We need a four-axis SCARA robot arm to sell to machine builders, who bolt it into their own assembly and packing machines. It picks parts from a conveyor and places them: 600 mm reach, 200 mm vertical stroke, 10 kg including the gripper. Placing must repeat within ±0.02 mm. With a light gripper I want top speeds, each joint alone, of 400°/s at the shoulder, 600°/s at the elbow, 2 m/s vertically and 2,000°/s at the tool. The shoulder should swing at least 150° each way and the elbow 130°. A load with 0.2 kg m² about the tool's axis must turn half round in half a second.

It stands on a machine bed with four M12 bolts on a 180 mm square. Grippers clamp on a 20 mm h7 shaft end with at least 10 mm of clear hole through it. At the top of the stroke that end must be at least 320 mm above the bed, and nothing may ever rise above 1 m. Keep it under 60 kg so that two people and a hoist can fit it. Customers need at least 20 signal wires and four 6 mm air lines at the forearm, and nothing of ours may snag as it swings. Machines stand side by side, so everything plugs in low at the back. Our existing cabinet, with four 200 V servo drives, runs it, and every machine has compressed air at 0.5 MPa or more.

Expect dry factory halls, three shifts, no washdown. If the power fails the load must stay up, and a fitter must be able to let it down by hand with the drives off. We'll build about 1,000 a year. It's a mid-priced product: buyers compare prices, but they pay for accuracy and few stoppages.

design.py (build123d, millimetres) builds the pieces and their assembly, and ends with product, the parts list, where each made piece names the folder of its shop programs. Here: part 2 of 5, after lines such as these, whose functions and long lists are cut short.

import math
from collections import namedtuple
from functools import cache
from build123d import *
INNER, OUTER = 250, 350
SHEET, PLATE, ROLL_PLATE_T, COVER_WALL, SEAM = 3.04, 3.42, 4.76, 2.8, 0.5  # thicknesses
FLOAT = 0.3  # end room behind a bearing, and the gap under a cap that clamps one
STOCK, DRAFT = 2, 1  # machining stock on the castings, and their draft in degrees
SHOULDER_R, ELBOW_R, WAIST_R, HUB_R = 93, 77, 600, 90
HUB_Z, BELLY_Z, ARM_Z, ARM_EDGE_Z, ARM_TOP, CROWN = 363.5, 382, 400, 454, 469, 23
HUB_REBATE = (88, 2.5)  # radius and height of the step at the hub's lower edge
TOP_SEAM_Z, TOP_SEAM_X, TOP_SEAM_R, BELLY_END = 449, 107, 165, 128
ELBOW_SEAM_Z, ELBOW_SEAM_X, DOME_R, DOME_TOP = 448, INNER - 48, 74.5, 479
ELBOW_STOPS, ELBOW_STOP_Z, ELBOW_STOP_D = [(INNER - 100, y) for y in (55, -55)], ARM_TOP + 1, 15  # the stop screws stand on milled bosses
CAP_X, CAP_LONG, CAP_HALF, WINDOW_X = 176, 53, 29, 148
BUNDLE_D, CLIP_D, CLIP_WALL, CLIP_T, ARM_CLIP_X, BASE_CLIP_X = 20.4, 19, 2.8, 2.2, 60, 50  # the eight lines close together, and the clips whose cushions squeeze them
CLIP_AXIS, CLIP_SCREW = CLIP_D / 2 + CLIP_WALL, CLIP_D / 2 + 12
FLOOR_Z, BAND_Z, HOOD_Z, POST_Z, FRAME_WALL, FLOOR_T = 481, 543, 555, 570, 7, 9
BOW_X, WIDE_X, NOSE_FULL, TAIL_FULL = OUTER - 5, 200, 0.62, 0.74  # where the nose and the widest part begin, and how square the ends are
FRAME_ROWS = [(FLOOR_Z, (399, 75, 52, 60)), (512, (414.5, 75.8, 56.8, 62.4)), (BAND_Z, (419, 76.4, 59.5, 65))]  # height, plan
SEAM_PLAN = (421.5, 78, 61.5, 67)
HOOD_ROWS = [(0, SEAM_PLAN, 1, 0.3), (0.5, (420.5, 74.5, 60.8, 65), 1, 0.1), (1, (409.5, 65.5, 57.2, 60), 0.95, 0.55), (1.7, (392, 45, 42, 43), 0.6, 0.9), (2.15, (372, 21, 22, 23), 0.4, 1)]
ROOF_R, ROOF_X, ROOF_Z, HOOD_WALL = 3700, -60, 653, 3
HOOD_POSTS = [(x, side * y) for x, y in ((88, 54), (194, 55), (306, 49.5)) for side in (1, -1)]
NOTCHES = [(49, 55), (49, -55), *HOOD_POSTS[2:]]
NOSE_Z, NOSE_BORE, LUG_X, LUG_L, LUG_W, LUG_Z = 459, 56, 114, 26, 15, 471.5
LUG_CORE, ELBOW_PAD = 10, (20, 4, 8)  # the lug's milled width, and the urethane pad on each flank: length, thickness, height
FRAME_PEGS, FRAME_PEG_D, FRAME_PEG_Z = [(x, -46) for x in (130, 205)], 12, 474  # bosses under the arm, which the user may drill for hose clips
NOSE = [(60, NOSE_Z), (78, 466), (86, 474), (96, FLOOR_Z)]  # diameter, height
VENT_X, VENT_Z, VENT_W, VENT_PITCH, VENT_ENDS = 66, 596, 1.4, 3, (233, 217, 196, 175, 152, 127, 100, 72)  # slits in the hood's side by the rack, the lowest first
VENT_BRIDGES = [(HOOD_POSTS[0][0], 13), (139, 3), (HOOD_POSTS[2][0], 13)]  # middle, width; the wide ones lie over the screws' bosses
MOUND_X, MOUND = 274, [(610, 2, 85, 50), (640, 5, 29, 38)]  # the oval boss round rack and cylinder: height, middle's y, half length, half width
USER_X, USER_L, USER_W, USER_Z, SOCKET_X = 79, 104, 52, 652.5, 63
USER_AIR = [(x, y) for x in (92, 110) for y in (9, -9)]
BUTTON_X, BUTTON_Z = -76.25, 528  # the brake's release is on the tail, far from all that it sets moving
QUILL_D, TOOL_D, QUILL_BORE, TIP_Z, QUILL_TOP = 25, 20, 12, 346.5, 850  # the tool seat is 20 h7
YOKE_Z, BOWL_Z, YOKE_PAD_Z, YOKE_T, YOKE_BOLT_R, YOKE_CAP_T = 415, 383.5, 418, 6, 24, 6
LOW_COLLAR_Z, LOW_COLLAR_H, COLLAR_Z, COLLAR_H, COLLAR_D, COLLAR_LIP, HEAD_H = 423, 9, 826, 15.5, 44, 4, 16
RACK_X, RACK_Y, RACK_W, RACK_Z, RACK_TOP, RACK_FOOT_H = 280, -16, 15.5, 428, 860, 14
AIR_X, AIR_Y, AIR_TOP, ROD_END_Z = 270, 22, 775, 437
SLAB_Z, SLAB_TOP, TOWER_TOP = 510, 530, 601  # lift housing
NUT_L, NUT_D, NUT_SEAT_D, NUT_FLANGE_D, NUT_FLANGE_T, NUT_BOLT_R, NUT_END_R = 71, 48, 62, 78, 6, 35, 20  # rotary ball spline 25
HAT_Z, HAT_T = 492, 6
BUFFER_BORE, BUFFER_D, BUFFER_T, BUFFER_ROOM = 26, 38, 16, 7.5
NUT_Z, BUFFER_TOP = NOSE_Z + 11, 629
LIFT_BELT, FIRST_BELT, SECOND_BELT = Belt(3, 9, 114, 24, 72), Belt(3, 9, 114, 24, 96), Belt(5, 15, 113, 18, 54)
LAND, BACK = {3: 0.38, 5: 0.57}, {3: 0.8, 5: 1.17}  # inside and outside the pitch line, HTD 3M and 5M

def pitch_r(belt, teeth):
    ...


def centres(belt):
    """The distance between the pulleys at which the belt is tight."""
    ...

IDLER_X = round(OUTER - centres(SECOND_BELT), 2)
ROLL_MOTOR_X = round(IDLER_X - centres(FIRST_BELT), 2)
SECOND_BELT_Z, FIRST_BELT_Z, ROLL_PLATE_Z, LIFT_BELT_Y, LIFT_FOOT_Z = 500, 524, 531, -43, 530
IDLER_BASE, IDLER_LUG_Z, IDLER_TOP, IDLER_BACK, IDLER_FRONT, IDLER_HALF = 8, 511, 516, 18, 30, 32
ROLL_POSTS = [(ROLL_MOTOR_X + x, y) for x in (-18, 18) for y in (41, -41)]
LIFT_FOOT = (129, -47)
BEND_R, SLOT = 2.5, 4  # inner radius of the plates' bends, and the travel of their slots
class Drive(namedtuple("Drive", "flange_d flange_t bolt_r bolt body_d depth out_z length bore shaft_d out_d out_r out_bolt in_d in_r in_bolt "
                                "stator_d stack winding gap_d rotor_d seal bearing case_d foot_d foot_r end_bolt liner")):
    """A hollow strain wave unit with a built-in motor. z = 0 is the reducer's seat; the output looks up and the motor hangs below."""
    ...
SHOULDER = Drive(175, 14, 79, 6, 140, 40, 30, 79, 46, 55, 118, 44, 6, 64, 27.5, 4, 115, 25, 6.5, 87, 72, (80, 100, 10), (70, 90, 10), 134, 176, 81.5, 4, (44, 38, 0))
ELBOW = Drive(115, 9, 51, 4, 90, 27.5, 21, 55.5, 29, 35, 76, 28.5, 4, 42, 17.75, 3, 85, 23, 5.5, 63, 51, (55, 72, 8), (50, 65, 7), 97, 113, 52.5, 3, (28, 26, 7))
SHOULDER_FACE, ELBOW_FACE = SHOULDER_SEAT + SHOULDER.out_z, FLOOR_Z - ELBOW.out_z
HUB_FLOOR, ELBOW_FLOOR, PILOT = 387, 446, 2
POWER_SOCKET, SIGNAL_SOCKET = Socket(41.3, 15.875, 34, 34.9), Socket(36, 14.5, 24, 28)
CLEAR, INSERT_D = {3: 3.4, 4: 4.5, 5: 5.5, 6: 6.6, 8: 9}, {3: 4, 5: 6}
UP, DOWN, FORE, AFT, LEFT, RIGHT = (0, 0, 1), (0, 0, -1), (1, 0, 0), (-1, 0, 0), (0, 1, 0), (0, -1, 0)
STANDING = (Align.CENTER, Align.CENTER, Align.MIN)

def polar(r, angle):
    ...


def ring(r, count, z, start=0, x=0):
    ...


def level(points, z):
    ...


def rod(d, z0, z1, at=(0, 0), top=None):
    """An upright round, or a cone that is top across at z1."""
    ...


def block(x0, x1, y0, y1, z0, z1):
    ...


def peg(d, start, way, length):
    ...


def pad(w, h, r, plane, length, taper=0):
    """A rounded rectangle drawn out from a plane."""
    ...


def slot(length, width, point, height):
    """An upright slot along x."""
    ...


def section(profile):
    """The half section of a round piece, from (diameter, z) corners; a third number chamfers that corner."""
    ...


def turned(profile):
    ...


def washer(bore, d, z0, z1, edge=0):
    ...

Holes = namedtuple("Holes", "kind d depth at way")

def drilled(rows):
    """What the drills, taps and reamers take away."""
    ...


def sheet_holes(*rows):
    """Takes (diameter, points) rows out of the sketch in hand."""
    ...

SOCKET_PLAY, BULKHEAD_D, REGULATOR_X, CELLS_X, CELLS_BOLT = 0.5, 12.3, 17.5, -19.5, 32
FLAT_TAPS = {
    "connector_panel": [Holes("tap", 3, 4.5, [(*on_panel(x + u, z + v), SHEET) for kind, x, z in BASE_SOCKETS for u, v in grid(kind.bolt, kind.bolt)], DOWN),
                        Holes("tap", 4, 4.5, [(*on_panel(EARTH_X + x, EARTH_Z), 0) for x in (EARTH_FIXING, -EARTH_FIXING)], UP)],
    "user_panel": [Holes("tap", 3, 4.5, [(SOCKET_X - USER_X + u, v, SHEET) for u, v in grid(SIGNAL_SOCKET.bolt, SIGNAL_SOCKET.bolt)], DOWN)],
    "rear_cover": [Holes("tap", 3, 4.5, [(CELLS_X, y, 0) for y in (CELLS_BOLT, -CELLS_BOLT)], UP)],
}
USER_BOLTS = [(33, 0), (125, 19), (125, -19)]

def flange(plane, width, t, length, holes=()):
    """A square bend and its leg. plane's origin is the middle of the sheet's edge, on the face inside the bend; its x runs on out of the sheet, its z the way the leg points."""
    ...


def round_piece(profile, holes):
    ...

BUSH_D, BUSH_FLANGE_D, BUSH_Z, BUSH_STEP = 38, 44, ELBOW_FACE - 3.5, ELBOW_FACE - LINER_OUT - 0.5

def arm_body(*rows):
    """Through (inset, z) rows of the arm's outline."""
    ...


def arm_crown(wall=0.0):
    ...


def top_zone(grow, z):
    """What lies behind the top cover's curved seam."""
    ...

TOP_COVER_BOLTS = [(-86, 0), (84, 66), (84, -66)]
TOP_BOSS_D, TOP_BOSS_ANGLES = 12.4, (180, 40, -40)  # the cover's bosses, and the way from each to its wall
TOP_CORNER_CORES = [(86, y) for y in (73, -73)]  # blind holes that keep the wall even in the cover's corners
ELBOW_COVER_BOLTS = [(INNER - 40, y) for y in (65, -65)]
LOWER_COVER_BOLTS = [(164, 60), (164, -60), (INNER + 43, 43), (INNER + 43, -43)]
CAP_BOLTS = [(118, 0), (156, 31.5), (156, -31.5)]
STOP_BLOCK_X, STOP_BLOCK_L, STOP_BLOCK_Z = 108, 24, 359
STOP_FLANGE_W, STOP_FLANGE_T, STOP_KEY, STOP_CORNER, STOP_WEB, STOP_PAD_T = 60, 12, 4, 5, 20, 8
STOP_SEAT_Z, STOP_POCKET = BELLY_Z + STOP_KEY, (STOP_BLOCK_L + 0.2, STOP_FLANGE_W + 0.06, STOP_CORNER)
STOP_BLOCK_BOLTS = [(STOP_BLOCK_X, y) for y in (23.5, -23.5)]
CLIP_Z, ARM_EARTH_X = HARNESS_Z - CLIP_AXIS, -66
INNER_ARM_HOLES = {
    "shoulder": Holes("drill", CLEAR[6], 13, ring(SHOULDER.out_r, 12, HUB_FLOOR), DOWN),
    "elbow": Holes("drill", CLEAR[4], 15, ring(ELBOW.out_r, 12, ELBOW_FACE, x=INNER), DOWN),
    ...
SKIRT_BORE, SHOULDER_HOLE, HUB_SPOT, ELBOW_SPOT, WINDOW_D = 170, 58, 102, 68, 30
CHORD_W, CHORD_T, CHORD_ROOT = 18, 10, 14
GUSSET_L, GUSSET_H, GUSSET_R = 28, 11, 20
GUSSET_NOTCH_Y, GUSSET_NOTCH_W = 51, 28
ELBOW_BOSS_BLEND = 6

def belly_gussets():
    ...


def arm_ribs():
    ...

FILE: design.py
@cache
def inner_arm_skin():
    """The casting's outside."""
    with BuildPart() as belly:
        add(arm_body((8, BELLY_Z), (5, ARM_Z)))
        add(pad(BELLY_END, 300, 1, Plane((BELLY_END / 2, 0, ARM_Z), z_dir=DOWN, x_dir=FORE), 20, 2), mode=Mode.INTERSECT)
    with BuildPart() as skin:
        add(arm_crown())
        add([top_zone(SEAM, TOP_SEAM_Z), rod(2 * DOME_R + 2 * SEAM, ELBOW_SEAM_Z, DOME_TOP, (INNER, 0), 2 * DOME_R + 3)], mode=Mode.SUBTRACT)
        add(pad(200, 200, 1, Plane((ELBOW_SEAM_X - SEAM + 100, 0, ELBOW_SEAM_Z)), 30, -DRAFT), mode=Mode.SUBTRACT)
        add(rod(2 * HUB_R - 1.6, HUB_Z - STOCK, ARM_Z, top=2 * HUB_R))
        add([belly.part, belly_gussets()])
        add(rod(SKIRT_BORE - 2 * STOCK, HUB_Z - STOCK, SHOULDER_FACE - PILOT - STOCK, top=SKIRT_BORE - 2 * STOCK - 1), mode=Mode.SUBTRACT)
        add(rod(ELBOW.body_d, ELBOW_SEAM_Z, ELBOW_FACE + PILOT + STOCK, (INNER, 0), ELBOW.body_d - 2))
        fillet(skin.edges(Select.LAST).sort_by(Axis.Z)[0], ELBOW_BOSS_BLEND)
        add([rod(ELBOW_STOP_D + 4, ARM_TOP - 14, ELBOW_STOP_Z + STOCK, p, ELBOW_STOP_D - 0.5) for p in ELBOW_STOPS])
    return skin.part


@cache
def inner_arm_room():
    floor, deck = HUB_FLOOR + STOCK, ELBOW_SEAM_Z - 7
    with BuildPart() as mouth:
        add(arm_body((7, deck - 5), (7, ARM_TOP + 6)))
        add(top_zone(-7, deck - 5), mode=Mode.INTERSECT)
    with BuildPart() as chords:
        add(block(TOP_COVER_BOLTS[1][0], INNER + ELBOW_R, -100, 100, floor, ARM_Z + CHORD_ROOT))
        add(arm_body((12, floor), (CHORD_W, ARM_Z), (CHORD_W - 0.3, ARM_Z + CHORD_T), (5, ARM_Z + CHORD_ROOT)), mode=Mode.SUBTRACT)
    with BuildPart() as room:
        add(arm_body((13, floor), (12, ARM_Z + 3), (6, ARM_Z + 9), (6.6, ARM_EDGE_Z - 4), (CROWN + 2, ARM_TOP - 6.5)))
        add([rod(2 * DOME_R + 13, deck, DOME_TOP, (INNER, 0)), block(ELBOW_SEAM_X - 6.5, 400, -100, 100, deck, DOME_TOP)], mode=Mode.SUBTRACT)
        add(mouth.part)
        add(rod(ELBOW_SPOT + 4, deck - 1, ELBOW_FLOOR - STOCK, (INNER, 0)))
        add(pad(STOP_BLOCK_L + 10, STOP_FLANGE_W + 10, 10, Plane((STOP_BLOCK_X, 0, floor - 1)), STOP_KEY), mode=Mode.SUBTRACT)  # over the stop block's pocket
        add([rod(14, floor - 1, ARM_Z - 1, p) for p in STOP_BLOCK_BOLTS], mode=Mode.SUBTRACT)
        add([block(BELLY_END - 6, BELLY_END + 3, -100, 100, floor - 1, ARM_Z), chords.part, belly_gussets(), arm_ribs()], mode=Mode.SUBTRACT)
        add([rod(17, ARM_Z - 20, TOP_SEAM_Z, p) for p in TOP_COVER_BOLTS], mode=Mode.SUBTRACT)
        add([rod(15, ARM_Z, ARM_Z + 16, p) for p in LOWER_COVER_BOLTS], mode=Mode.SUBTRACT)
        add([rod(12, deck - 5, deck + 1, p) for p in ELBOW_COVER_BOLTS] + [rod(17, ARM_TOP - 21, ARM_TOP, p) for p in ELBOW_STOPS], mode=Mode.SUBTRACT)
        add(rod(14, floor - 1, CLIP_Z, (ARM_CLIP_X, CLIP_SCREW)), mode=Mode.SUBTRACT)
    return room.part


def make_inner_arm():
    elbow = (INNER, 0)
    with BuildPart() as part:
        add(inner_arm_skin())
        add(inner_arm_room(), mode=Mode.SUBTRACT)
        add([rod(2 * HUB_R + 4, HUB_Z - 5, HUB_Z), rod(SKIRT_BORE, HUB_Z - 1, SHOULDER_FACE - PILOT), rod(SHOULDER.out_d + 0.04, HUB_Z, SHOULDER_FACE)], mode=Mode.SUBTRACT)
        add([rod(SHOULDER_HOLE, HUB_Z, ARM_Z), rod(HUB_SPOT, HUB_FLOOR, ARM_Z)], mode=Mode.SUBTRACT)
        add([rod(100, ELBOW_FACE + PILOT, DOME_TOP, elbow), rod(ELBOW.out_d + 0.04, ELBOW_FACE, DOME_TOP, elbow)], mode=Mode.SUBTRACT)
        add([rod(BUSH_D, ARM_Z, DOME_TOP, elbow), rod(BUSH_FLANGE_D, BUSH_Z, DOME_TOP, elbow), rod(ELBOW_SPOT, ARM_Z, ELBOW_FLOOR, elbow)], mode=Mode.SUBTRACT)
        add([rod(WINDOW_D, ARM_TOP - 9, DOME_TOP, (WINDOW_X, 0)), *[rod(ELBOW_STOP_D + 4, ELBOW_STOP_Z, DOME_TOP, p) for p in ELBOW_STOPS]], mode=Mode.SUBTRACT)
        add([washer(2 * HUB_REBATE[0], 2 * HUB_R + 4, HUB_Z, HUB_Z + HUB_REBATE[1]), pad(*STOP_POCKET, Plane((STOP_BLOCK_X, 0, BELLY_Z)), STOP_KEY)], mode=Mode.SUBTRACT)
        add(drilled(INNER_ARM_HOLES.values()), mode=Mode.SUBTRACT)
    return part.part


def screw_well(size, foot, way):
    """The room of a screw that sinks into a cover until its head stands a wall above the casting."""
    return [Solid.make_cone(size + 0.2, size + 1.2, 40, Plane(foot + Vector(way) * COVER_WALL, z_dir=way)), peg(CLEAR[size], foot, way, 5)]


def sunk_screws(outside, points, size, face, way):
    """Cored bosses for a cover's screws."""
    for p in points:
        foot = Vector(*p, face)
        add(Solid.make_cone(size + 2.2, size + 3.1, 40, Plane(foot, z_dir=way)) & outside)
        add(screw_well(size, foot, way), mode=Mode.SUBTRACT)


def top_cover_body(wall):
    return arm_crown(wall) & top_zone(-wall, TOP_SEAM_Z - bool(wall))


def top_cover_room():
    """Each screw's boss runs into the wall beside it, and the corners are rounded by half the wall."""
    with BuildPart() as room:
        add(top_cover_body(COVER_WALL))
        for point, angle in zip(TOP_COVER_BOLTS, TOP_BOSS_ANGLES):
            with BuildSketch(Plane((*point, TOP_SEAM_Z - 2))):
                SlotCenterPoint(polar(10, angle), (0, 0), TOP_BOSS_D)
            extrude(amount=30, taper=-1.3, mode=Mode.SUBTRACT)
        fillet(room.edges() - room.faces().sort_by(Axis.Z)[0].edges(), COVER_WALL / 2)
    return room.part


def make_top_cover():
    with BuildPart() as part:
        add(top_cover_body(0))
        add(top_cover_room(), mode=Mode.SUBTRACT)
        add([cut for p in TOP_COVER_BOLTS for cut in screw_well(4, Vector(*p, TOP_SEAM_Z), UP)], mode=Mode.SUBTRACT)
        add([rod(2.8, TOP_SEAM_Z, TOP_SEAM_Z + 4, p, 2.6) for p in TOP_CORNER_CORES], mode=Mode.SUBTRACT)
    return part.part


def elbow_cover_body(wall):
    low = ELBOW_SEAM_Z - bool(wall)
    with BuildPart() as part:
        add(rod(2 * (DOME_R - wall), low, DOME_TOP - wall, (INNER, 0), 2 * (DOME_R - wall) - 1.5))
        fillet(part.edges().sort_by(Axis.Z)[-1], 10 - wall)
        add(arm_crown(wall) & pad(200, 200, 1, Plane((ELBOW_SEAM_X + wall + 100, 0, low)), 30, 1.5))
    return part.part


def make_elbow_cover():
    with BuildPart() as part:
        add(elbow_cover_body(0))
        add(elbow_cover_body(COVER_WALL), mode=Mode.SUBTRACT)
        sunk_screws(elbow_cover_body(0.8), ELBOW_COVER_BOLTS, 3, ELBOW_SEAM_Z, UP)
        add(rod(ELBOW.flange_d + 4, ARM_TOP, DOME_TOP + 1, (INNER, 0), ELBOW.flange_d + 5), mode=Mode.SUBTRACT)
    return part.part


def blister(wall, high):
    with BuildPart() as part:
        with BuildSketch(Plane.XZ) as half:
            Polygon((0, 374 + wall), (15, 374 + wall), (29 - wall, 380 + 0.8 * wall), (30.5 - wall, high), (0, high), align=None)
            crown, rim = half.vertices().sort_by(Axis.X)[2:4]
            fillet(crown, 25 - wall)
            fillet(rim, 6 - wall)
        revolve(axis=Axis.Z)
    return part.part


def lower_cover_body(wall):
    high = ARM_Z + bool(wall)
    with BuildPart() as part:
        add(arm_body((9.5 + 0.4 * wall, BELLY_Z + wall), (6 + wall, BELLY_Z + 4 + 0.4 * wall), (5 + wall, high)))
        add(pad(300, 300, 1, Plane((BELLY_END + SEAM + wall + 150, 0, high), z_dir=DOWN, x_dir=FORE), 40, 2), mode=Mode.INTERSECT)
        add(turned([(0, 371 + wall), (56, 371 + wall), (124 - 2 * wall, BELLY_Z + 1 + wall), (0, BELLY_Z + 1 + wall)]).moved(Pos(INNER, 0)))  # room for the harness under the elbow
        add([blister(wall, high).moved(Pos(LOWER_COVER_BOLTS[0][0], side * 41)) for side in (1, -1)])  # they meet the underside without a blend
    return part.part


def gusset_notches():
    """Where the arm's gussets pass the lower cover's end wall."""
    return [pad(16, GUSSET_NOTCH_W, 2, Plane((BELLY_END, side * GUSSET_NOTCH_Y, ARM_Z), z_dir=DOWN, x_dir=FORE), GUSSET_H + 1, 5) for side in (1, -1)]


def make_lower_cover():
    with BuildPart() as part:
        add(lower_cover_body(0))
        add([lower_cover_body(COVER_WALL), *gusset_notches()], mode=Mode.SUBTRACT)
        sunk_screws(lower_cover_body(0.8), LOWER_COVER_BOLTS, 4, ARM_Z, DOWN)
    return part.part


def cap_step(grow, z0, z1, reach):
    """Half an ellipse that ends at the elbow cover."""
    with BuildPart() as part:
        for z, lean in ((z0, 0), (z1, 0.15 * (z1 - z0))):
            with BuildSketch(Plane.XY.offset(z)):
                with Locations((CAP_X, 0)):
                    Ellipse(CAP_LONG + grow - lean, CAP_HALF + grow - lean)
        loft()
        add([rod(2 * reach, z0, z1, (INNER, 0), 2 * reach + 0.4), block(CAP_X + 2, 300, -50, 50, z0, z1)], mode=Mode.SUBTRACT)
    return part.part


def make_access_cap():
    with BuildPart() as part:
        add(cap_step(9, ARM_TOP, ARM_TOP + 1.6, DOME_R + 1.5))
        add(cap_step(0, ARM_TOP + 1.6, ARM_TOP + 4.5, DOME_R + 1.7))
        add(cap_step(-2, ARM_TOP - 1, ARM_TOP + 2.5, DOME_R + 3.7), mode=Mode.SUBTRACT)
        add([rod(CLEAR[3], ARM_TOP, ARM_TOP + 2, p) for p in CAP_BOLTS], mode=Mode.SUBTRACT)
    return part.part


STOP_BLOCK_H = STOP_SEAT_Z - STOP_BLOCK_Z
STOP_WEB_H = STOP_BLOCK_H - STOP_FLANGE_T
STOP_BLOCK_HOLES = {"bolt": Holes("drill", CLEAR[6], STOP_FLANGE_T + 1, [(0, y, STOP_WEB_H) for _, y in STOP_BLOCK_BOLTS], UP)}
SHOULDER_PAD = (STOP_BLOCK_L, STOP_PAD_T, STOP_WEB_H)


def stop_flange():
    with BuildSketch() as plan:
        RectangleRounded(STOP_BLOCK_L, STOP_FLANGE_W, STOP_CORNER + 0.5)
    return plan.sketch


def make_stop_block():
    with BuildPart() as part:
        extrude(stop_flange().moved(Pos(0, 0, STOP_WEB_H)), STOP_FLANGE_T, UP)
        Box(STOP_BLOCK_L, STOP_WEB, STOP_WEB_H, align=STANDING)
        add(drilled(STOP_BLOCK_HOLES.values()), mode=Mode.SUBTRACT)
    return part.part


def make_stop_pad(size):
    with BuildPart() as part:
        Box(*size, align=STANDING)
    return part.part


def flanks(x, core, size, z):
    """The places of the two pads on a web or lug that is core wide."""
    return [Pos(x, side * (core + size[1]) / 2, z) for side in (1, -1)]


# ---------------------------------------------------------------- outer arm

def plan_net(plan, height, inset=0.0):
    """The poles of eight cubic curves round the outer arm's plan. height gives z for x."""
    nose, tail, narrow, wide = (size - inset for size in plan)
    bow, flare, third = NOSE_FULL * (nose - BOW_X), (wide - narrow) / 2, (BOW_X - WIDE_X) / 3
    node = lambda x, y, dx=0.0, dy=0.0: Vector(x + dx, y + dy, height(x) + dx * (height(x + 0.5) - height(x - 0.5)))
    half = [[node(nose, 0), node(nose, 0, 0, NOSE_FULL * narrow), node(BOW_X, narrow, bow, -flare * bow / third), node(BOW_X, narrow)],
            [node(BOW_X, narrow), node(BOW_X, narrow, -third, flare), node(WIDE_X, wide, third), node(WIDE_X, wide)],
            [node(WIDE_X, wide), node(WIDE_X, wide, -WIDE_X / 3), node(0, wide, WIDE_X / 3), node(0, wide)],
            [node(0, wide), node(0, wide, -TAIL_FULL * tail), node(-tail, 0, 0, TAIL_FULL * wide), node(-tail, 0)]]
    return half + [[Vector(p.X, -p.Y, p.Z) for p in curve[::-1]] for curve in half[::-1]]


def between(net, other, share):
    return [[p + (q - p) * share for p, q in zip(a, b)] for a, b in zip(net, other)]


def skinned(*bands):
    """A solid whose sides are bands of patches, each band over two or three nets; the first and the last net are flat."""
    sides = [Face.make_bezier_surface([net[k] for net in band]) for band in bands for k in range(8)]
    ends = [Face(Wire([Edge.make_bezier(*curve) for curve in net])) for net in (bands[0][0], bands[-1][-1])]
    return Solid(Shell(sides + ends))


def plan_body(*rows):
    """Over two or three (z, plan, inset) rows."""
    return skinned([plan_net(plan, lambda x, z=z: z, inset) for z, plan, inset in rows])


FLOOR_TOP, ELBOW_HUB_Z = FLOOR_Z + FLOOR_T, FLOOR_Z - Drive.mount
LIFT_BOLTS, LIFT_DOWELS = [(243, 39), (243, -39), (293, 7)], [(254, 40), (254, -40)]
IDLER_MIDDLE = (IDLER_FRONT - IDLER_BACK) / 2  # of the bracket's base, before the idler's axis
IDLER_POCKET = (IDLER_X + IDLER_MIDDLE, IDLER_FRONT + IDLER_BACK + SLOT + 2, 2 * IDLER_HALF + 0.2, 10)  # middle, length, width, corner
IDLER_BOLTS, IDLER_PAD_Z, IDLER_PAD_RIM, IDLER_SINK_Z, IDLER_WELL = [(IDLER_POCKET[0], y) for y in (24, -24)], 472, 7, 476, (24, FLOOR_Z - 3)
IDLER_SLOTS = [(11, IDLER_SINK_Z), (5.6, FLOOR_Z)]  # width and top of the slots for the screws' heads and shanks
JACK_X, JACK_POST, JACK_TOP = 218, (9, 14), 506  # the post that the second roll belt's jack screw bears on
# Diagonal ribs stiffen the open tub against twisting: a cross under the roll motor, and a zigzag on each side of the belt. Height, and corners on one side
RIB_T, RIBS = 6, [(507, [(50, 40), (90, 0), (129, 47)]), (516, [(129, 58), (129, 47), (165, 37), (194, 56), (218, 31)]), (508, [(218, 31), (243, 39), (243, 58)])]
LIFT_PAD_Z, RACK_WINDOW, ROD_HOLE, NOTCH_D, NOTCH_Z = 476, 22, 14, 10, 488
BUTTON_D, BUTTON_WALL, FRAME_EARTH = 12.2, 7.75, (-61, 20, ELBOW_HUB_Z + STOCK)
FRAME_HOLES = {
    "reducer": Holes("tap", 4, 13, ring(ELBOW.bolt_r, 12, FLOOR_Z), UP),
    "motor": Holes("tap", 4, 10, ring(ELBOW.foot_r, 4, ELBOW_HUB_Z, 45), DOWN),
    "nut": Holes("tap", 4, 9, ring(NUT_BOLT_R, 6, FLOOR_Z, x=OUTER), DOWN),
    "roll plate": Holes("tap", 5, 11, level(ROLL_POSTS, ROLL_PLATE_Z), DOWN),
    "lift foot": Holes("tap", 5, 11, level([LIFT_FOOT], LIFT_FOOT_Z), DOWN),
    "earth": Holes("tap", 4, 9, [FRAME_EARTH], DOWN),
    "dowels": Holes("ream", 5, 7, level(LIFT_DOWELS, SLAB_Z), DOWN),
    "hood top": Holes("drill", CLEAR[5], 44, level(HOOD_POSTS, POST_Z), DOWN),
    "hood sink": Holes("sink", NOTCH_D, NOTCH_Z - FLOOR_Z, level(HOOD_POSTS[:2], FLOOR_Z), UP),
    "hood": Holes("drill", CLEAR[5], 40, level(HOOD_POSTS, NOTCH_Z), UP),
    "lift sink": Holes("sink", 11, 8, level(LIFT_BOLTS, LIFT_PAD_Z), UP),
    "lift": Holes("drill", CLEAR[6], SLAB_Z - LIFT_PAD_Z - 7, level(LIFT_BOLTS, LIFT_PAD_Z + 8), UP),
    "rod": Holes("drill", ROD_HOLE, FLOOR_TOP - LIFT_PAD_Z + 2, [(AIR_X, AIR_Y, LIFT_PAD_Z)], UP),
    "button": Holes("drill", BUTTON_D, BUTTON_WALL + 0.5, [(BUTTON_X, 0, BUTTON_Z)], FORE),
}
FRAME_POSTS = [(ROLL_POSTS, ROLL_PLATE_Z, 12), ([LIFT_FOOT], LIFT_FOOT_Z, 12), (LIFT_BOLTS, SLAB_Z, 13), (LIFT_DOWELS, SLAB_Z, 12)]
POST_D = 10


@cache
def frame_skin():
    """The casting's outside."""
    with BuildPart() as skin:
        add(plan_body(*[(z, plan, 0) for z, plan in FRAME_ROWS]))
        add(plan_body((BAND_Z, SEAM_PLAN, 0.3), (HOOD_Z, SEAM_PLAN, 0)))
        add(turned([(0, NOSE_Z), *NOSE, (0, FLOOR_Z)]).moved(Pos(OUTER, 0)))
        add(rod(ELBOW.flange_d + 1, FLOOR_Z - STOCK, FLOOR_Z, top=ELBOW.flange_d + 2))
        idler = (IDLER_POCKET[0], *[size + 2 * IDLER_PAD_RIM for size in IDLER_POCKET[1:3]], 14, IDLER_PAD_Z)
        for x, long, wide, r, z in ((LUG_X, LUG_L, LUG_W, 7, LUG_Z), idler, (222, 36, 40, 16, 474), (284, 102, 96, 12, LIFT_PAD_Z)):
            add(pad(long, wide, r, Plane((x, 0, FLOOR_Z), z_dir=DOWN, x_dir=FORE), FLOOR_Z - z, 3))
        add([rod(FRAME_PEG_D - 0.8, FRAME_PEG_Z, FLOOR_Z, p, FRAME_PEG_D) for p in FRAME_PEGS])
    return skin.part


def frame_lip():  # centres the hood
    return plan_body((HOOD_Z, SEAM_PLAN, HOOD_WALL + 0.7), (HOOD_Z + 3, SEAM_PLAN, HOOD_WALL + 1))


def hood_posts():
    return [rod(POST_D, HOOD_Z - 2, POST_Z, p) for p in HOOD_POSTS]


@cache
def frame_room():
    with BuildPart() as room:
        add(plan_body(*[(z, plan, FRAME_WALL) for z, plan in FRAME_ROWS[:2]], (BAND_Z + 3, FRAME_ROWS[2][1], FRAME_WALL)))
        add(plan_body((BAND_Z + 3, SEAM_PLAN, 6.2), (HOOD_Z + 9, SEAM_PLAN, 6.6)))
        add([block(-100, 450, -80, 80, 400, FLOOR_TOP), pad(ELBOW.foot_d + 3, 170, 45, Plane.XY.offset(FLOOR_Z), ELBOW_HUB_Z + STOCK - FLOOR_Z)], mode=Mode.SUBTRACT)
        add([rod(d + 1, FLOOR_Z, top + 1.5, p, d) for points, top, d in FRAME_POSTS for p in points], mode=Mode.SUBTRACT)
        for x, y in HOOD_POSTS:  # ribs on the walls
            add(pad(POST_D + 0.4, 40, POST_D / 2, Plane((x, y + math.copysign(20 - POST_D / 2 - 0.2, y), FLOOR_Z)), HOOD_Z - 1 - FLOOR_Z), mode=Mode.SUBTRACT)
        add([rod(NOTCH_D + 5, FLOOR_Z, NOTCH_Z + 3, p) for p in HOOD_POSTS], mode=Mode.SUBTRACT)  # over the screws' heads
        for top, corners in RIBS:
            with BuildSketch(Plane.XY.offset(FLOOR_Z)):
                for a, b in zip(corners, corners[1:]):
                    SlotCenterPoint((Vector(a) + Vector(b)) / 2, b, RIB_T)
                mirror(about=Plane.XZ)
            extrude(amount=top - FLOOR_Z, mode=Mode.SUBTRACT)
        add([pad(*JACK_POST, 2, Plane((JACK_X + JACK_POST[0] / 2, 0, FLOOR_Z)), JACK_TOP - FLOOR_Z), rod(14, FLOOR_Z, FRAME_EARTH[2], FRAME_EARTH)], mode=Mode.SUBTRACT)
        add(peg(19, (BUTTON_X, 0, BUTTON_Z), FORE, BUTTON_WALL), mode=Mode.SUBTRACT)  # seat of the switch's nut
        add([rod(ELBOW.body_d - 2 * STOCK, FLOOR_Z - 8, ELBOW_HUB_Z + 5), rod(NUT_D - 2, NOSE_Z - 6, FLOOR_TOP + 1, (OUTER, 0))])
    return room.part


@cache
def frame_casting():
    with BuildPart() as part:
        add(frame_skin())
        add(frame_lip())
        add(frame_room(), mode=Mode.SUBTRACT)
        add(hood_posts())
    return part.part


def make_outer_frame():
    quill = (OUTER, 0)
    with BuildPart() as part:
        add(frame_casting())
        add([rod(ELBOW.flange_d + 6, FLOOR_Z - 5, FLOOR_Z), rod(ELBOW.body_d + 0.02, FLOOR_Z - 1, SLAB_Z), rod(ELBOW.foot_d + 1, ELBOW_HUB_Z, BAND_Z)], mode=Mode.SUBTRACT)
        add([rod(NUT_FLANGE_D + 1, FLOOR_Z, HAT_Z, quill), rod(NUT_SEAT_D + 0.02, NOSE_Z + 6, HAT_Z, quill), rod(NOSE_BORE, NOSE_Z - 1, HAT_Z, quill)], mode=Mode.SUBTRACT)
        add([block(LUG_X - LUG_L / 2, LUG_X + LUG_L / 2, y, y + LUG_W / 2, LUG_Z, LUG_Z + ELBOW_PAD[2]) for y in (LUG_CORE / 2, -LUG_CORE / 2 - LUG_W / 2)], mode=Mode.SUBTRACT)
        add([rod(19.05, top, top + 3, p) for points, top, _ in FRAME_POSTS for p in points], mode=Mode.SUBTRACT)
        x, long, wide, r = IDLER_POCKET
        add([pad(long, wide, r, Plane((x, 0, FLOOR_Z)), FLOOR_T + 1), rod(*IDLER_WELL, FLOOR_TOP, (IDLER_X, 0))], mode=Mode.SUBTRACT)
        add([slot(w + SLOT, w, (*p, IDLER_PAD_Z), top - IDLER_PAD_Z) for w, top in IDLER_SLOTS for p in IDLER_BOLTS], mode=Mode.SUBTRACT)
        add(pad(RACK_WINDOW, RACK_WINDOW, 5, Plane((RACK_X, RACK_Y, LIFT_PAD_Z)), FLOOR_TOP - LIFT_PAD_Z + 1), mode=Mode.SUBTRACT)
        for x, y in NOTCHES:
            add(pad(NOTCH_D, NOTCH_D + 14, NOTCH_D / 2 - 0.01, Plane((x, y + math.copysign(7, y), NOTCH_Z), z_dir=DOWN, x_dir=FORE), 14), mode=Mode.SUBTRACT)
        add(drilled(FRAME_HOLES.values()), mode=Mode.SUBTRACT)
    return part.part


def roof(x):
    return ROOF_Z - ROOF_R + math.sqrt(ROOF_R ** 2 - (x - ROOF_X) ** 2)


def hood_height(x, share):
    """The crease runs close under the roof over the elbow, and falls away toward the nose and the tail."""
    crease = roof(x) - (15 + 18 * math.sin(math.pi / 2 * (x - 30) / 370) ** 2 + 6 * min(x / 70, 0) ** 2)
    low = HOOD_Z + SEAM
    return low + (crease - low) * share if share <= 1 else crease + (roof(x) - crease) * (share - 1)


@cache
def hood_shell(wall):
    """Side, rounded crease and sloping shoulder, trimmed by the roof."""
    seam, side, crease, shoulder, ridge = (plan_net(plan, lambda x, share=share, drop=drop: hood_height(x, share) - drop * wall, inset * wall) for share, plan, inset, drop in HOOD_ROWS)
    under, over = between(side, crease, 0.7), between(crease, shoulder, 0.4)
    with BuildPart() as part:
        add(skinned([seam, side, under], [under, crease, over], [over, shoulder, ridge], [ridge, plan_net(HOOD_ROWS[-1][1], lambda x: ROOF_Z + 20, HOOD_ROWS[-1][2] * wall)]))
        with BuildSketch(Plane.XZ):
            with BuildLine():
                arc = ThreePointArc(*[(x, roof(x) - wall) for x in (-100, 150, 440)])
                Polyline(arc @ 1, (440, 700), (-100, 700), arc @ 0)
            make_face()
        extrude(amount=100, both=True, mode=Mode.SUBTRACT)
    return part.part


def hood_mound(wall):
    with BuildPart() as part:
        for z, y, long, wide in MOUND:
            with BuildSketch(Plane((MOUND_X, y, z - wall))):
                Ellipse(long - wall / 2, wide - wall)
        loft()
    return part.part


@cache
def hood_body(wall):
    with BuildPart() as part:
        add(hood_shell(wall))
        add(hood_mound(wall))
        add(pad(USER_L + 4 - 2 * wall, USER_W + 4 - 2 * wall, 7 - wall, Plane((USER_X, 0, USER_Z - wall), z_dir=DOWN, x_dir=FORE), 14, -12))  # seat of the user panel
        add(rod(COLLAR_D + 6 + wall, 624 - wall, 634 - wall, (OUTER, 0), COLLAR_D + 18 + wall), mode=Mode.SUBTRACT)  # dish round the quill
    return part.part


def vent_slits():
    with BuildPart() as part:
        with BuildSketch(Plane.XZ.offset(45)):
            for k, end in enumerate(VENT_ENDS):
                with Locations((VENT_X, VENT_Z + k * VENT_PITCH)):
                    Rectangle(end - VENT_X, VENT_W, align=(Align.MIN, Align.CENTER))
            for x, width in VENT_BRIDGES:
                with Locations((x, VENT_Z)):
                    Rectangle(width, 100, mode=Mode.SUBTRACT)
        extrude(amount=30)
    return part.part


@cache
def closed_hood():
    """It lifts off over the quill's collars, the rack and the cylinder."""
    with BuildPart() as part:
        add(hood_body(0))
        add(hood_body(HOOD_WALL), mode=Mode.SUBTRACT)
        add(Compound([rod(9.6, POST_Z, ROOF_Z, p, 11.2) for p in HOOD_POSTS]) & hood_shell(1.2))  # cored bosses for the inserts
        add([rod(7.4, USER_Z - 7, USER_Z - 1, p, 7.8) for p in USER_BOLTS])
        well = turned([(0, POST_Z), (INSERT_D[5], POST_Z), (INSERT_D[5], POST_Z + 9), (5.8, POST_Z + 9), (4, ROOF_Z), (0, ROOF_Z)])
        add(Compound([well.moved(Pos(p)) for p in HOOD_POSTS]) & hood_shell(HOOD_WALL + 0.2), mode=Mode.SUBTRACT)
        add([rod(INSERT_D[3], USER_Z - 8, USER_Z + 1, p) for p in USER_BOLTS], mode=Mode.SUBTRACT)
        add(pad(78, 40, 4, Plane((USER_X + 2, 0, USER_Z - 8)), 10), mode=Mode.SUBTRACT)
        add([rod(COLLAR_D + 3.5, 615, 630, (OUTER, 0)), rod(33, 620, 645, (AIR_X, AIR_Y)), pad(19, 19, 2, Plane((RACK_X, RACK_Y, 620)), 25)], mode=Mode.SUBTRACT)
    return part.part


def make_hood():
    with BuildPart() as part:
        add(closed_hood())
        add(vent_slits(), mode=Mode.SUBTRACT)
    return part.part


def make_user_panel():
    with BuildPart() as part:
        with BuildSketch():
            RectangleRounded(USER_L, USER_W, 5)
            sheet_holes((CLEAR[3], [(x - USER_X, y) for x, y in USER_BOLTS]), (SIGNAL_SOCKET.back + SOCKET_PLAY, [(SOCKET_X - USER_X, 0)]), (BULKHEAD_D, [(x - USER_X, y) for x, y in USER_AIR]))
        extrude(amount=SHEET)
        add(drilled(FLAT_TAPS["user_panel"]), mode=Mode.SUBTRACT)
    return part.part

# ---------------------------------------------------------------- belts, pulleys and servo motors

def belt_point(belt, s, h):
    """The point s along the loop from behind the small pulley, and h outside the pitch line."""
    r1, r2, c = pitch_r(belt, belt.small), pitch_r(belt, belt.large), centres(belt)
    half = belt.pitch * belt.teeth / 2
    s = (s + half) % (2 * half) - half
    side, s, turn = math.copysign(1, s), abs(s), math.pi / 2 - math.asin((r2 - r1) / c)
    if s > half - r2 * (math.pi - turn):
        return c + (r2 + h) * math.cos((half - s) / r2), side * (r2 + h) * math.sin((half - s) / r2)
    t, run = min(s / r1, turn), max(s - r1 * turn, 0)
    return -(r1 + h) * math.cos(t) + run * math.sin(t), side * ((r1 + h) * math.sin(t) + run * math.cos(t))


def make_belt(belt):
    p, r1, c = belt.pitch, pitch_r(belt, belt.small), centres(belt)
    tooth = [(-0.31, 0), (-0.265, 0.24), (-0.115, 0.38), (0.115, 0.38), (0.265, 0.24), (0.31, 0)]
    inside = [belt_point(belt, (k + u) * p, -LAND[p] - depth * p) for k in range(belt.teeth) for u, depth in tooth]
    lean = math.asin((pitch_r(belt, belt.large) - r1) / c)
    leave, meet = r1 * (math.pi / 2 - lean), r1 * (math.pi / 2 - lean) + c * math.cos(lean)
    back = level([belt_point(belt, s, BACK[p]) for s in (-leave, 0, leave, meet, p * belt.teeth / 2, -meet)], -belt.width / 2)
    outline = Wire([Edge.make_three_point_arc(*back[:3]), Edge.make_line(*back[2:4]), Edge.make_three_point_arc(*back[3:]), Edge.make_line(back[5], back[0])])
    with BuildPart() as part:
        extrude(Face(outline, [Wire.make_polygon(level(inside, -belt.width / 2))]), belt.width, UP)
    return part.part


GROOVE_MOUTH, GROOVE_DEPTH = 0.65, 0.42  # in pitches


def pulley_d(belt, teeth):
    return 2 * (pitch_r(belt, teeth) - LAND[belt.pitch])


def toothed(belt, teeth, z0, z1, start=0):
    """A length of toothed bar, with a groove at the angle start."""
    r, step = pulley_d(belt, teeth) / 2, 360 / teeth
    mouth = math.degrees(GROOVE_MOUTH * belt.pitch / 2 / r)
    corners = [(*polar(at, start + k * step + angle), z0) for k in range(teeth + 1) for at, angle in ((r, -mouth), (r - GROOVE_DEPTH * belt.pitch, 0), (r, mouth), (r, step / 2))]
    with BuildPart() as part:
        extrude(Face(Wire([Edge.make_three_point_arc(*corners[k:k + 3]) for k in range(0, 4 * teeth, 2)])), z1 - z0, UP)
    return part.part


FACE_3M, FACE_5M, MOTOR_SHAFT, MOTOR_BELT, MOTOR_HUB, MOTOR_SET_Z, MOTOR_KEY_Z = 5.15, 8.5, 11, 10.5, 22, 10, 15
IDLER_D, IDLER_BOLT_R, PINION_SEAT, PINION_HUB, PINION_HUB_L, WEB = 12, 11, 12, 23, 20.5, 2
KEY_W, KEY_DEPTH, KEY_L = 4, 2.5, 18  # DIN 6885 A, for shafts over 10 to 12
MOTOR_SETS = [Holes("sink", 4, (MOTOR_HUB - MOTOR_SHAFT) / 2 + 1, [(*polar(MOTOR_HUB / 2, angle), MOTOR_SET_Z)], (*polar(-1, angle), 0)) for angle in (0, 90)]  # on the key, and on the shaft
IDLER_WEB = Holes("drill", CLEAR[4], 2 * WEB + 1, ring(IDLER_BOLT_R, 4, WEB), DOWN)


def make_key():
    """It lies along z, and stands out along x."""
    with BuildPart() as part:
        with BuildSketch(Plane((0, 0, 0), x_dir=UP, z_dir=FORE)):
            SlotOverall(KEY_L, KEY_W)
        extrude(amount=KEY_W)
    return part.part


def in_shaft(d, z):
    """The place of a shaft's key, whose middle is at z."""
    return Pos(d / 2 - KEY_DEPTH, 0, z)


def keyed_bore(d):
    return [rod(d, -20, 20), block(0, d / 2 + KEY_W - KEY_DEPTH + 0.2, -KEY_W / 2, KEY_W / 2, -20, 20)]


def make_motor_pulley():
    with BuildPart() as part:
        add(toothed(LIFT_BELT, LIFT_BELT.small, -FACE_3M, FACE_3M))
        add([rod(26, -FACE_3M - 1.2, -FACE_3M), rod(26, FACE_3M, FACE_3M + 1.2), rod(MOTOR_HUB, FACE_3M, 14)])
        add(keyed_bore(MOTOR_SHAFT) + drilled(MOTOR_SETS), mode=Mode.SUBTRACT)
    return part.part


def make_middle_pulley():
    with BuildPart() as part:
        add(toothed(SECOND_BELT, SECOND_BELT.small, -FACE_5M, FACE_5M))
        add([rod(33, -FACE_5M - 1, -FACE_5M), rod(33, FACE_5M, FACE_5M + 1)])
        add(keyed_bore(IDLER_D), mode=Mode.SUBTRACT)
    return part.part


def web_pulley(belt):
    """A large pulley's rim and its web, with six holes for lightness."""
    rim = pulley_d(belt, belt.large) - 8
    with BuildPart() as part:
        add(toothed(belt, belt.large, -FACE_3M, FACE_3M))
        add([rod(rim, WEB, 9), rod(rim, -9, -WEB), *[rod(11, -9, 9, p) for p in ring(rim / 2 - 7, 6, 0, 20)]], mode=Mode.SUBTRACT)
    return part.part


def make_idler_pulley():
    """Screwed to the idler shaft's flange."""
    with BuildPart() as part:
        add(web_pulley(FIRST_BELT))
        add([rod(IDLER_D, -9, 9), *drilled([IDLER_WEB])], mode=Mode.SUBTRACT)
    return part.part


def make_pinion_pulley():
    """Its keyed hub reaches down to the bearing."""
    with BuildPart() as part:
        add(web_pulley(LIFT_BELT))
        add([rod(PINION_HUB + 4, -FACE_3M, 0), rod(PINION_HUB, -MOTOR_BELT, PINION_HUB_L - MOTOR_BELT)])
        add(keyed_bore(PINION_SEAT), mode=Mode.SUBTRACT)
    return part.part


# Square size, length, pilot, bolt circle's radius, screw holes, and the plugs as (x0, x1, y0, y1, z0, z1). z = 0 is the flange, and the shaft looks up.
Servo = namedtuple("Servo", "size length pilot bolt_r hole plugs")
ROLL_SERVO = Servo(60, 72, 50, 35, 4.5, [(-8, 8, 30, 44, -42, -20), (-6, 6, -43, -30, -66, -48)])
LIFT_SERVO = Servo(80, 86, 70, 45, 5, [(-13, 9, 40, 52, -30.5, -14.5), (-13, 5, 40, 51, -70.5, -58.5)])
SERVO_FLANGE = 7


def make_servo_case(m):
    with BuildPart() as part:
        with BuildSketch():
            Rectangle(m.size, m.size)
            Rectangle(2 * m.bolt_r - 10, 2 * m.bolt_r - 10, rotation=45, mode=Mode.INTERSECT)
        extrude(amount=7.5 - m.length)
        add([pad(m.size, m.size, 4, Plane.XY, -SERVO_FLANGE), rod(m.pilot, 0, 3), rod(50, -m.length, -m.length + 8)])
        add([block(*plug) for plug in m.plugs])
        add([rod(MOTOR_SHAFT + 0.1, -40, 4), *[rod(m.hole, -SERVO_FLANGE, 0, p) for p in ring(m.bolt_r, 4, 0, 45)]], mode=Mode.SUBTRACT)
    return part.part


def make_servo_shaft():
    with BuildPart() as part:
        add(turned([(0, -39.9), (MOTOR_SHAFT, -39.9), (MOTOR_SHAFT, 25, 0.5), (0, 25)]))
        add(make_key().moved(in_shaft(MOTOR_SHAFT, MOTOR_KEY_Z)), mode=Mode.SUBTRACT)
    return part.part


# ---------------------------------------------------------------- roll

ROLL_PLATE_X0, ROLL_PLATE_X1, ROLL_PLATE_HALF, ROLL_TAB, TAB_W, TAB_L = 55, 118, 47, 20, 12, 9
ROLL_TENSION = (ROLL_PLATE_X0 - BEND_R - ROLL_PLATE_T, ROLL_POSTS[0][1], ROLL_PLATE_Z - 8)
ROLL_PLATE_HOLES = {"motor": Holes("tap", 4, 6.5, ring(ROLL_SERVO.bolt_r, 4, ROLL_PLATE_Z + ROLL_PLATE_T, 45, ROLL_MOTOR_X), DOWN), "tension": Holes("tap", 4, 6.5, [ROLL_TENSION], FORE)}


def roll_plate_flat():
    with BuildSketch() as flat:
        with Locations(((ROLL_PLATE_X0 + ROLL_PLATE_X1) / 2, 0)):
            Rectangle(ROLL_PLATE_X1 - ROLL_PLATE_X0, 2 * ROLL_PLATE_HALF)
        fillet([v for v in flat.vertices() if v.X > ROLL_MOTOR_X or v.Y < 0], 4)
        sheet_holes((ROLL_SERVO.pilot + 0.2, [(ROLL_MOTOR_X, 0)]))
        with Locations(*ROLL_POSTS):
            SlotOverall(CLEAR[5] + SLOT, CLEAR[5], mode=Mode.SUBTRACT)
    return flat.sketch


def make_roll_plate():
    with BuildPart() as part:
        extrude(roll_plate_flat().moved(Pos(0, 0, ROLL_PLATE_Z)), ROLL_PLATE_T)
        add(flange(Plane((ROLL_PLATE_X0, ROLL_PLATE_HALF - TAB_W / 2, ROLL_PLATE_Z), x_dir=AFT, z_dir=DOWN), TAB_W, ROLL_PLATE_T, ROLL_TAB))
        add(drilled(ROLL_PLATE_HOLES.values()), mode=Mode.SUBTRACT)
    return part.part


# The idler turns in two 6901 bearings. The upper one has a flange; the lower one has no shoulder, finds its own place as the end screw is tightened, and is bonded there
IDLER_BEARING, IDLER_FLANGE, IDLER_SEAT, IDLER_SPACER = (IDLER_D, 24, 6), (26.5, 1.5), 24.02, (15.5, 1)
IDLER_LOW, IDLER_HIGH = (SECOND_BELT_Z + side * (FACE_5M + 1 + IDLER_SPACER[1] + IDLER_BEARING[2]) for side in (-1, 1))  # the bearings' outer faces
LUG_R, COLUMN_X, COLUMN_HALF, JACK_L = 16, 18, 10.5, 35  # the bracket's column stands inside the belt's loop
IDLER_BRACKET_HOLES = {"frame": Holes("tap", 5, IDLER_BASE + 2, [(x - IDLER_X, y, FLOOR_Z) for x, y in IDLER_BOLTS], UP),
                       "jack": Holes("tap", 5, IDLER_FRONT - COLUMN_X + 2, [(IDLER_FRONT, 0, SECOND_BELT_Z)], AFT)}


def idler_base():
    with BuildSketch() as plan:
        with Locations((IDLER_MIDDLE, 0)):
            RectangleRounded(IDLER_FRONT + IDLER_BACK, 2 * IDLER_HALF, IDLER_POCKET[3])
    return plan.sketch


def idler_lug():
    """A round over the bearing, and tangents from it to the column's front."""
    x, y = polar(LUG_R, math.degrees(math.atan2(COLUMN_HALF, IDLER_FRONT) + math.acos(LUG_R / math.hypot(COLUMN_HALF, IDLER_FRONT))))
    with BuildSketch() as plan:
        with BuildLine():
            Polyline((x, -y), (IDLER_FRONT, -COLUMN_HALF), (IDLER_FRONT, COLUMN_HALF), (x, y))
            ThreePointArc((x, y), (-LUG_R, 0), (x, -y))
        make_face()
    return plan.sketch


def make_idler_bracket():
    """It slides in the frame's pocket. A jack screw in its column pushes it back against the second belt's pull, and two screws from below clamp it."""
    top = FLOOR_Z + IDLER_BASE
    with BuildPart() as part:
        extrude(idler_base().moved(Pos(0, 0, FLOOR_Z)), IDLER_BASE, UP)
        extrude(idler_lug().moved(Pos(0, 0, top)), IDLER_TOP - top, UP)
        add(block(-IDLER_BACK, COLUMN_X, -20, 20, top, IDLER_LUG_Z), mode=Mode.SUBTRACT)
        add([rod(IDLER_SEAT, FLOOR_Z, IDLER_TOP), rod(IDLER_FLANGE[0] + 0.6, IDLER_HIGH - IDLER_FLANGE[1], IDLER_TOP)], mode=Mode.SUBTRACT)
        add(drilled(IDLER_BRACKET_HOLES.values()), mode=Mode.SUBTRACT)
    return part.part


IDLER_FACE, IDLER_FLANGE_D, IDLER_END = FIRST_BELT_Z - WEB, 30, IDLER_LOW + FLOAT  # the end screw clamps both inner rings and the middle pulley against the shaft's shoulder
IDLER_SHAFT = [(0, IDLER_END), (IDLER_D, IDLER_END, 0.4), (IDLER_D, IDLER_HIGH), (IDLER_SPACER[0], IDLER_HIGH), (IDLER_SPACER[0], IDLER_HIGH + 1), (IDLER_FLANGE_D, IDLER_HIGH + 1, 0.3),
               (IDLER_FLANGE_D, IDLER_FACE, 0.3), (IDLER_D - 0.02, IDLER_FACE), (IDLER_D - 0.02, FIRST_BELT_Z + WEB, 0.5), (0, FIRST_BELT_Z + WEB)]
IDLER_SHAFT_HOLES = {"end": Holes("tap", 5, 10, [(0, 0, IDLER_END)], UP), "flange": Holes("tap", 4, 6, level(IDLER_WEB.at, IDLER_FACE), DOWN)}


def make_idler_shaft():
    with BuildPart() as part:
        add(round_piece(IDLER_SHAFT, IDLER_SHAFT_HOLES))
        add(make_key().moved(in_shaft(IDLER_D, SECOND_BELT_Z)), mode=Mode.SUBTRACT)
    return part.part


NUT_TOP, GROOVES, GROOVE_D, GROOVE_R, GROOVE_Z = NUT_Z + NUT_L, 6, 3.2, 13, 438
SUPPORT_BALL, SUPPORT_GAP, SUPPORT_ROWS = 4, 1.5, (NUT_Z + 4, NUT_Z + 14)
HAT_D, HAT_TEETH_TOP, SLEEVE_D, SLEEVE_BORE, SLEEVE_T = 56, SECOND_BELT_Z + FACE_5M, 32, 27, 4
SEAT_D, SEAT_T, SEAT_SKIRT, SEAT_RIM, SEAT_TOP = 42, 5, 9, 1, BUFFER_TOP - BUFFER_T
SLEEVE_TOP = SEAT_TOP - SEAT_T
HAT_PHASE = 180 / SECOND_BELT.large
HAT_HOLES = {"nut": Holes("drill", CLEAR[4], HAT_T + 1, ring(NUT_END_R, 6, NUT_TOP + HAT_T), DOWN)}
HAT_BORE = [(NUT_D + 1.04, HAT_Z), (NUT_D + 0.04, HAT_Z + 0.5), (NUT_D + 0.04, NUT_TOP), (SLEEVE_D + 0.04, NUT_TOP), (SLEEVE_D + 0.04, NUT_TOP + HAT_T)]
SLEEVE = [(SLEEVE_BORE, NUT_TOP + HAT_T - 3), (SLEEVE_D, NUT_TOP + HAT_T - 3, 0.4), (SLEEVE_D, NUT_TOP + HAT_T), (NUT_D + 1, NUT_TOP + HAT_T), (NUT_D + 1, NUT_TOP + HAT_T + SLEEVE_T, 0.4),
          (SLEEVE_D, NUT_TOP + HAT_T + SLEEVE_T), (SLEEVE_D, SLEEVE_TOP, 0.4), (SLEEVE_BORE, SLEEVE_TOP)]
SLEEVE_HOLES = {"nut": Holes("drill", CLEAR[4], SLEEVE_T + 1, ring(NUT_END_R, 6, NUT_TOP + HAT_T), UP)}
BUFFER_SEAT = [(SLEEVE_D + 0.05, SLEEVE_TOP - SEAT_SKIRT, 0.4), (SEAT_D, SLEEVE_TOP - SEAT_SKIRT, 0.5), (SEAT_D, SEAT_TOP + SEAT_RIM, 0.3), (BUFFER_D + 0.4, SEAT_TOP + SEAT_RIM, 0.3),
               (BUFFER_D + 0.4, SEAT_TOP), (BUFFER_BORE, SEAT_TOP), (BUFFER_BORE, SLEEVE_TOP), (SLEEVE_D + 0.05, SLEEVE_TOP)]
BUFFER_SEAT_HOLES = {"set": Holes("tap", 4, 7, [(SEAT_D / 2, 0, SLEEVE_TOP - SEAT_SKIRT / 2)], AFT)}


def make_quill_pulley():
    with BuildPart() as part:
        add(toothed(SECOND_BELT, SECOND_BELT.large, HAT_Z, HAT_TEETH_TOP, HAT_PHASE))
        add(turned([(0, HAT_TEETH_TOP), (HAT_D, HAT_TEETH_TOP), (HAT_D, NUT_TOP + HAT_T, 0.5), (0, NUT_TOP + HAT_T)]))
        add([turned([(0, HAT_Z), *HAT_BORE, (0, NUT_TOP + HAT_T)]), *drilled(HAT_HOLES.values())], mode=Mode.SUBTRACT)
    return part.part


def make_stop_sleeve():
    return round_piece(SLEEVE, SLEEVE_HOLES)


def make_buffer_seat():
    """It stands on the sleeve's end, and comes off to let a driver at the pulley's screws."""
    return round_piece(BUFFER_SEAT, BUFFER_SEAT_HOLES)


def grooves(d, z0, z1):
    return [rod(d, z0, z1, p) for p in ring(GROOVE_R, GROOVES, 0, 15)]


def support_rows(d):
    """The two rows of balls on which the nut turns in its ring."""
    return [Solid.make_torus(NUT_D / 2 + SUPPORT_GAP / 2, d / 2, Plane.XY.offset(z)) for z in SUPPORT_ROWS]


def make_spline_ring():
    bore = NUT_D + 2 * SUPPORT_GAP
    with BuildPart() as part:
        revolve(section([(bore, NOSE_Z + 6.5), (NUT_SEAT_D, NOSE_Z + 6.5, 0.5), (NUT_SEAT_D, FLOOR_Z), (NUT_FLANGE_D, FLOOR_Z), (NUT_FLANGE_D, FLOOR_Z + NUT_FLANGE_T), (bore, FLOOR_Z + NUT_FLANGE_T)]), Axis.Z)
        add(support_rows(SUPPORT_BALL))
        add([rod(CLEAR[4], FLOOR_Z, FLOOR_TOP, p) for p in ring(NUT_BOLT_R, 6, 0)], mode=Mode.SUBTRACT)
    return part.part


NUT_TAPS = Holes("sink", 4, 12, ring(NUT_END_R, 6, NUT_TOP), DOWN)


def make_spline_nut():
    with BuildPart() as part:
        add(washer(QUILL_D + 0.1, NUT_D, NUT_Z, NUT_TOP, 0.5))
        add(grooves(GROOVE_D - 0.06, NUT_Z + 6, NUT_TOP - 6))  # rows of balls
        add(support_rows(SUPPORT_BALL + 0.06) + drilled([NUT_TAPS]), mode=Mode.SUBTRACT)
    return part.part


YOKE_BEARING, CAP_PILOT, LOCK_NUT_D, LOCK_NUT_H = (22, 39, 9), 2, 36, 7  # 69/22, and a DIN 70852 nut whose M22x1.5 passes over the tool seat
SHOULDER_Z = YOKE_Z + CAP_PILOT
LOCK_NUT_Z = SHOULDER_Z - 2 * YOKE_BEARING[2]
CIRCLIP_Z, CIRCLIP_T, CIRCLIP_GROOVE, CIRCLIP_ROOM = COLLAR_Z + COLLAR_H, 1.2, (23.9, 1.3), 34.2  # DIN 471, 25 x 1.2, behind the upper collar


def make_spline_shaft():
    seat, thread_z = YOKE_BEARING[0], LOCK_NUT_Z - LOCK_NUT_H - 1
    with BuildPart() as part:
        revolve(section([(QUILL_BORE, TIP_Z, 0.5), (TOOL_D, TIP_Z, 0.8), (TOOL_D, thread_z), (seat, thread_z, 0.8), (seat, SHOULDER_Z), (QUILL_D, SHOULDER_Z),
                         (QUILL_D, QUILL_TOP, 0.5), (QUILL_BORE, QUILL_TOP)]), Axis.Z)
        add(grooves(GROOVE_D, GROOVE_Z, QUILL_TOP), mode=Mode.SUBTRACT)
        add(washer(CIRCLIP_GROOVE[0], COLLAR_D, CIRCLIP_Z, CIRCLIP_Z + CIRCLIP_GROOVE[1]), mode=Mode.SUBTRACT)
    return part.part


LOW_COLLAR_D, SLIT, COLLAR_SEAT, COLLAR_THREAD = 38, 1.6, 4, {3: 16, 4: 7.1}  # the M3 is tapped through, the M4 blind
# Diameter and length of the step under each collar. The upper one meets its buffer; the lower one stands on the yoke bearing's inner ring, and so on the lock nut
COLLAR_NECK, LOW_COLLAR_NECK = (BUFFER_D, COLLAR_LIP), (27.8, LOW_COLLAR_Z - SHOULDER_Z)
HEAD_Z = COLLAR_Z + COLLAR_H + SEAM
CLAMP_L, CLAMP_W, CLAMP_T, CLAMP_BOLT = 33, 18, 4.76, 12.5


def collar_profile(d, h, neck):
    return [(QUILL_D + 0.02, -neck[1], 0.3), (neck[0], -neck[1]), (neck[0], 0), (d, 0, 0.8), (d, h, 0.8), (QUILL_D + 0.02, h, 0.4)]


def collar_holes(d, h, size):
    x = 0.75 * size + 1 - d / 2
    return {"sink": Holes("sink", 1.5 * size + 1.5, d / 2 - COLLAR_SEAT, [(x, d / 2, h / 2)], RIGHT),
            "clear": Holes("drill", CLEAR[size], COLLAR_SEAT - SLIT / 4, [(x, COLLAR_SEAT, h / 2)], RIGHT),
            "clamp": Holes("tap", size, COLLAR_THREAD[size], [(x, 0, h / 2)], RIGHT)}


COLLAR_SETS = {angle: Holes("tap", 4, 12, [(*polar(COLLAR_D / 2, angle), COLLAR_H / 2)], (*polar(-1, angle), 0)) for angle in (45, 105)}  # the upper collar's set screws


def make_collar(d, h, neck, size, sets=()):
    """A stop collar that one screw draws shut across its slit."""
    with BuildPart() as part:
        add(round_piece(collar_profile(d, h, neck), {**collar_holes(d, h, size), **dict(sets)}))
        add(block(-d, 0, -SLIT / 2, SLIT / 2, -neck[1], h), mode=Mode.SUBTRACT)
    return part.part


HEAD_CAP = [(CIRCLIP_ROOM, HEAD_Z), (COLLAR_D, HEAD_Z, 0.8), (COLLAR_D, HEAD_Z + HEAD_H, 0.8), (QUILL_BORE, HEAD_Z + HEAD_H), (QUILL_BORE, QUILL_TOP), (QUILL_D + 0.04, QUILL_TOP),
            (QUILL_D + 0.04, HEAD_Z + 1, 0.4), (CIRCLIP_ROOM, HEAD_Z + 1)]
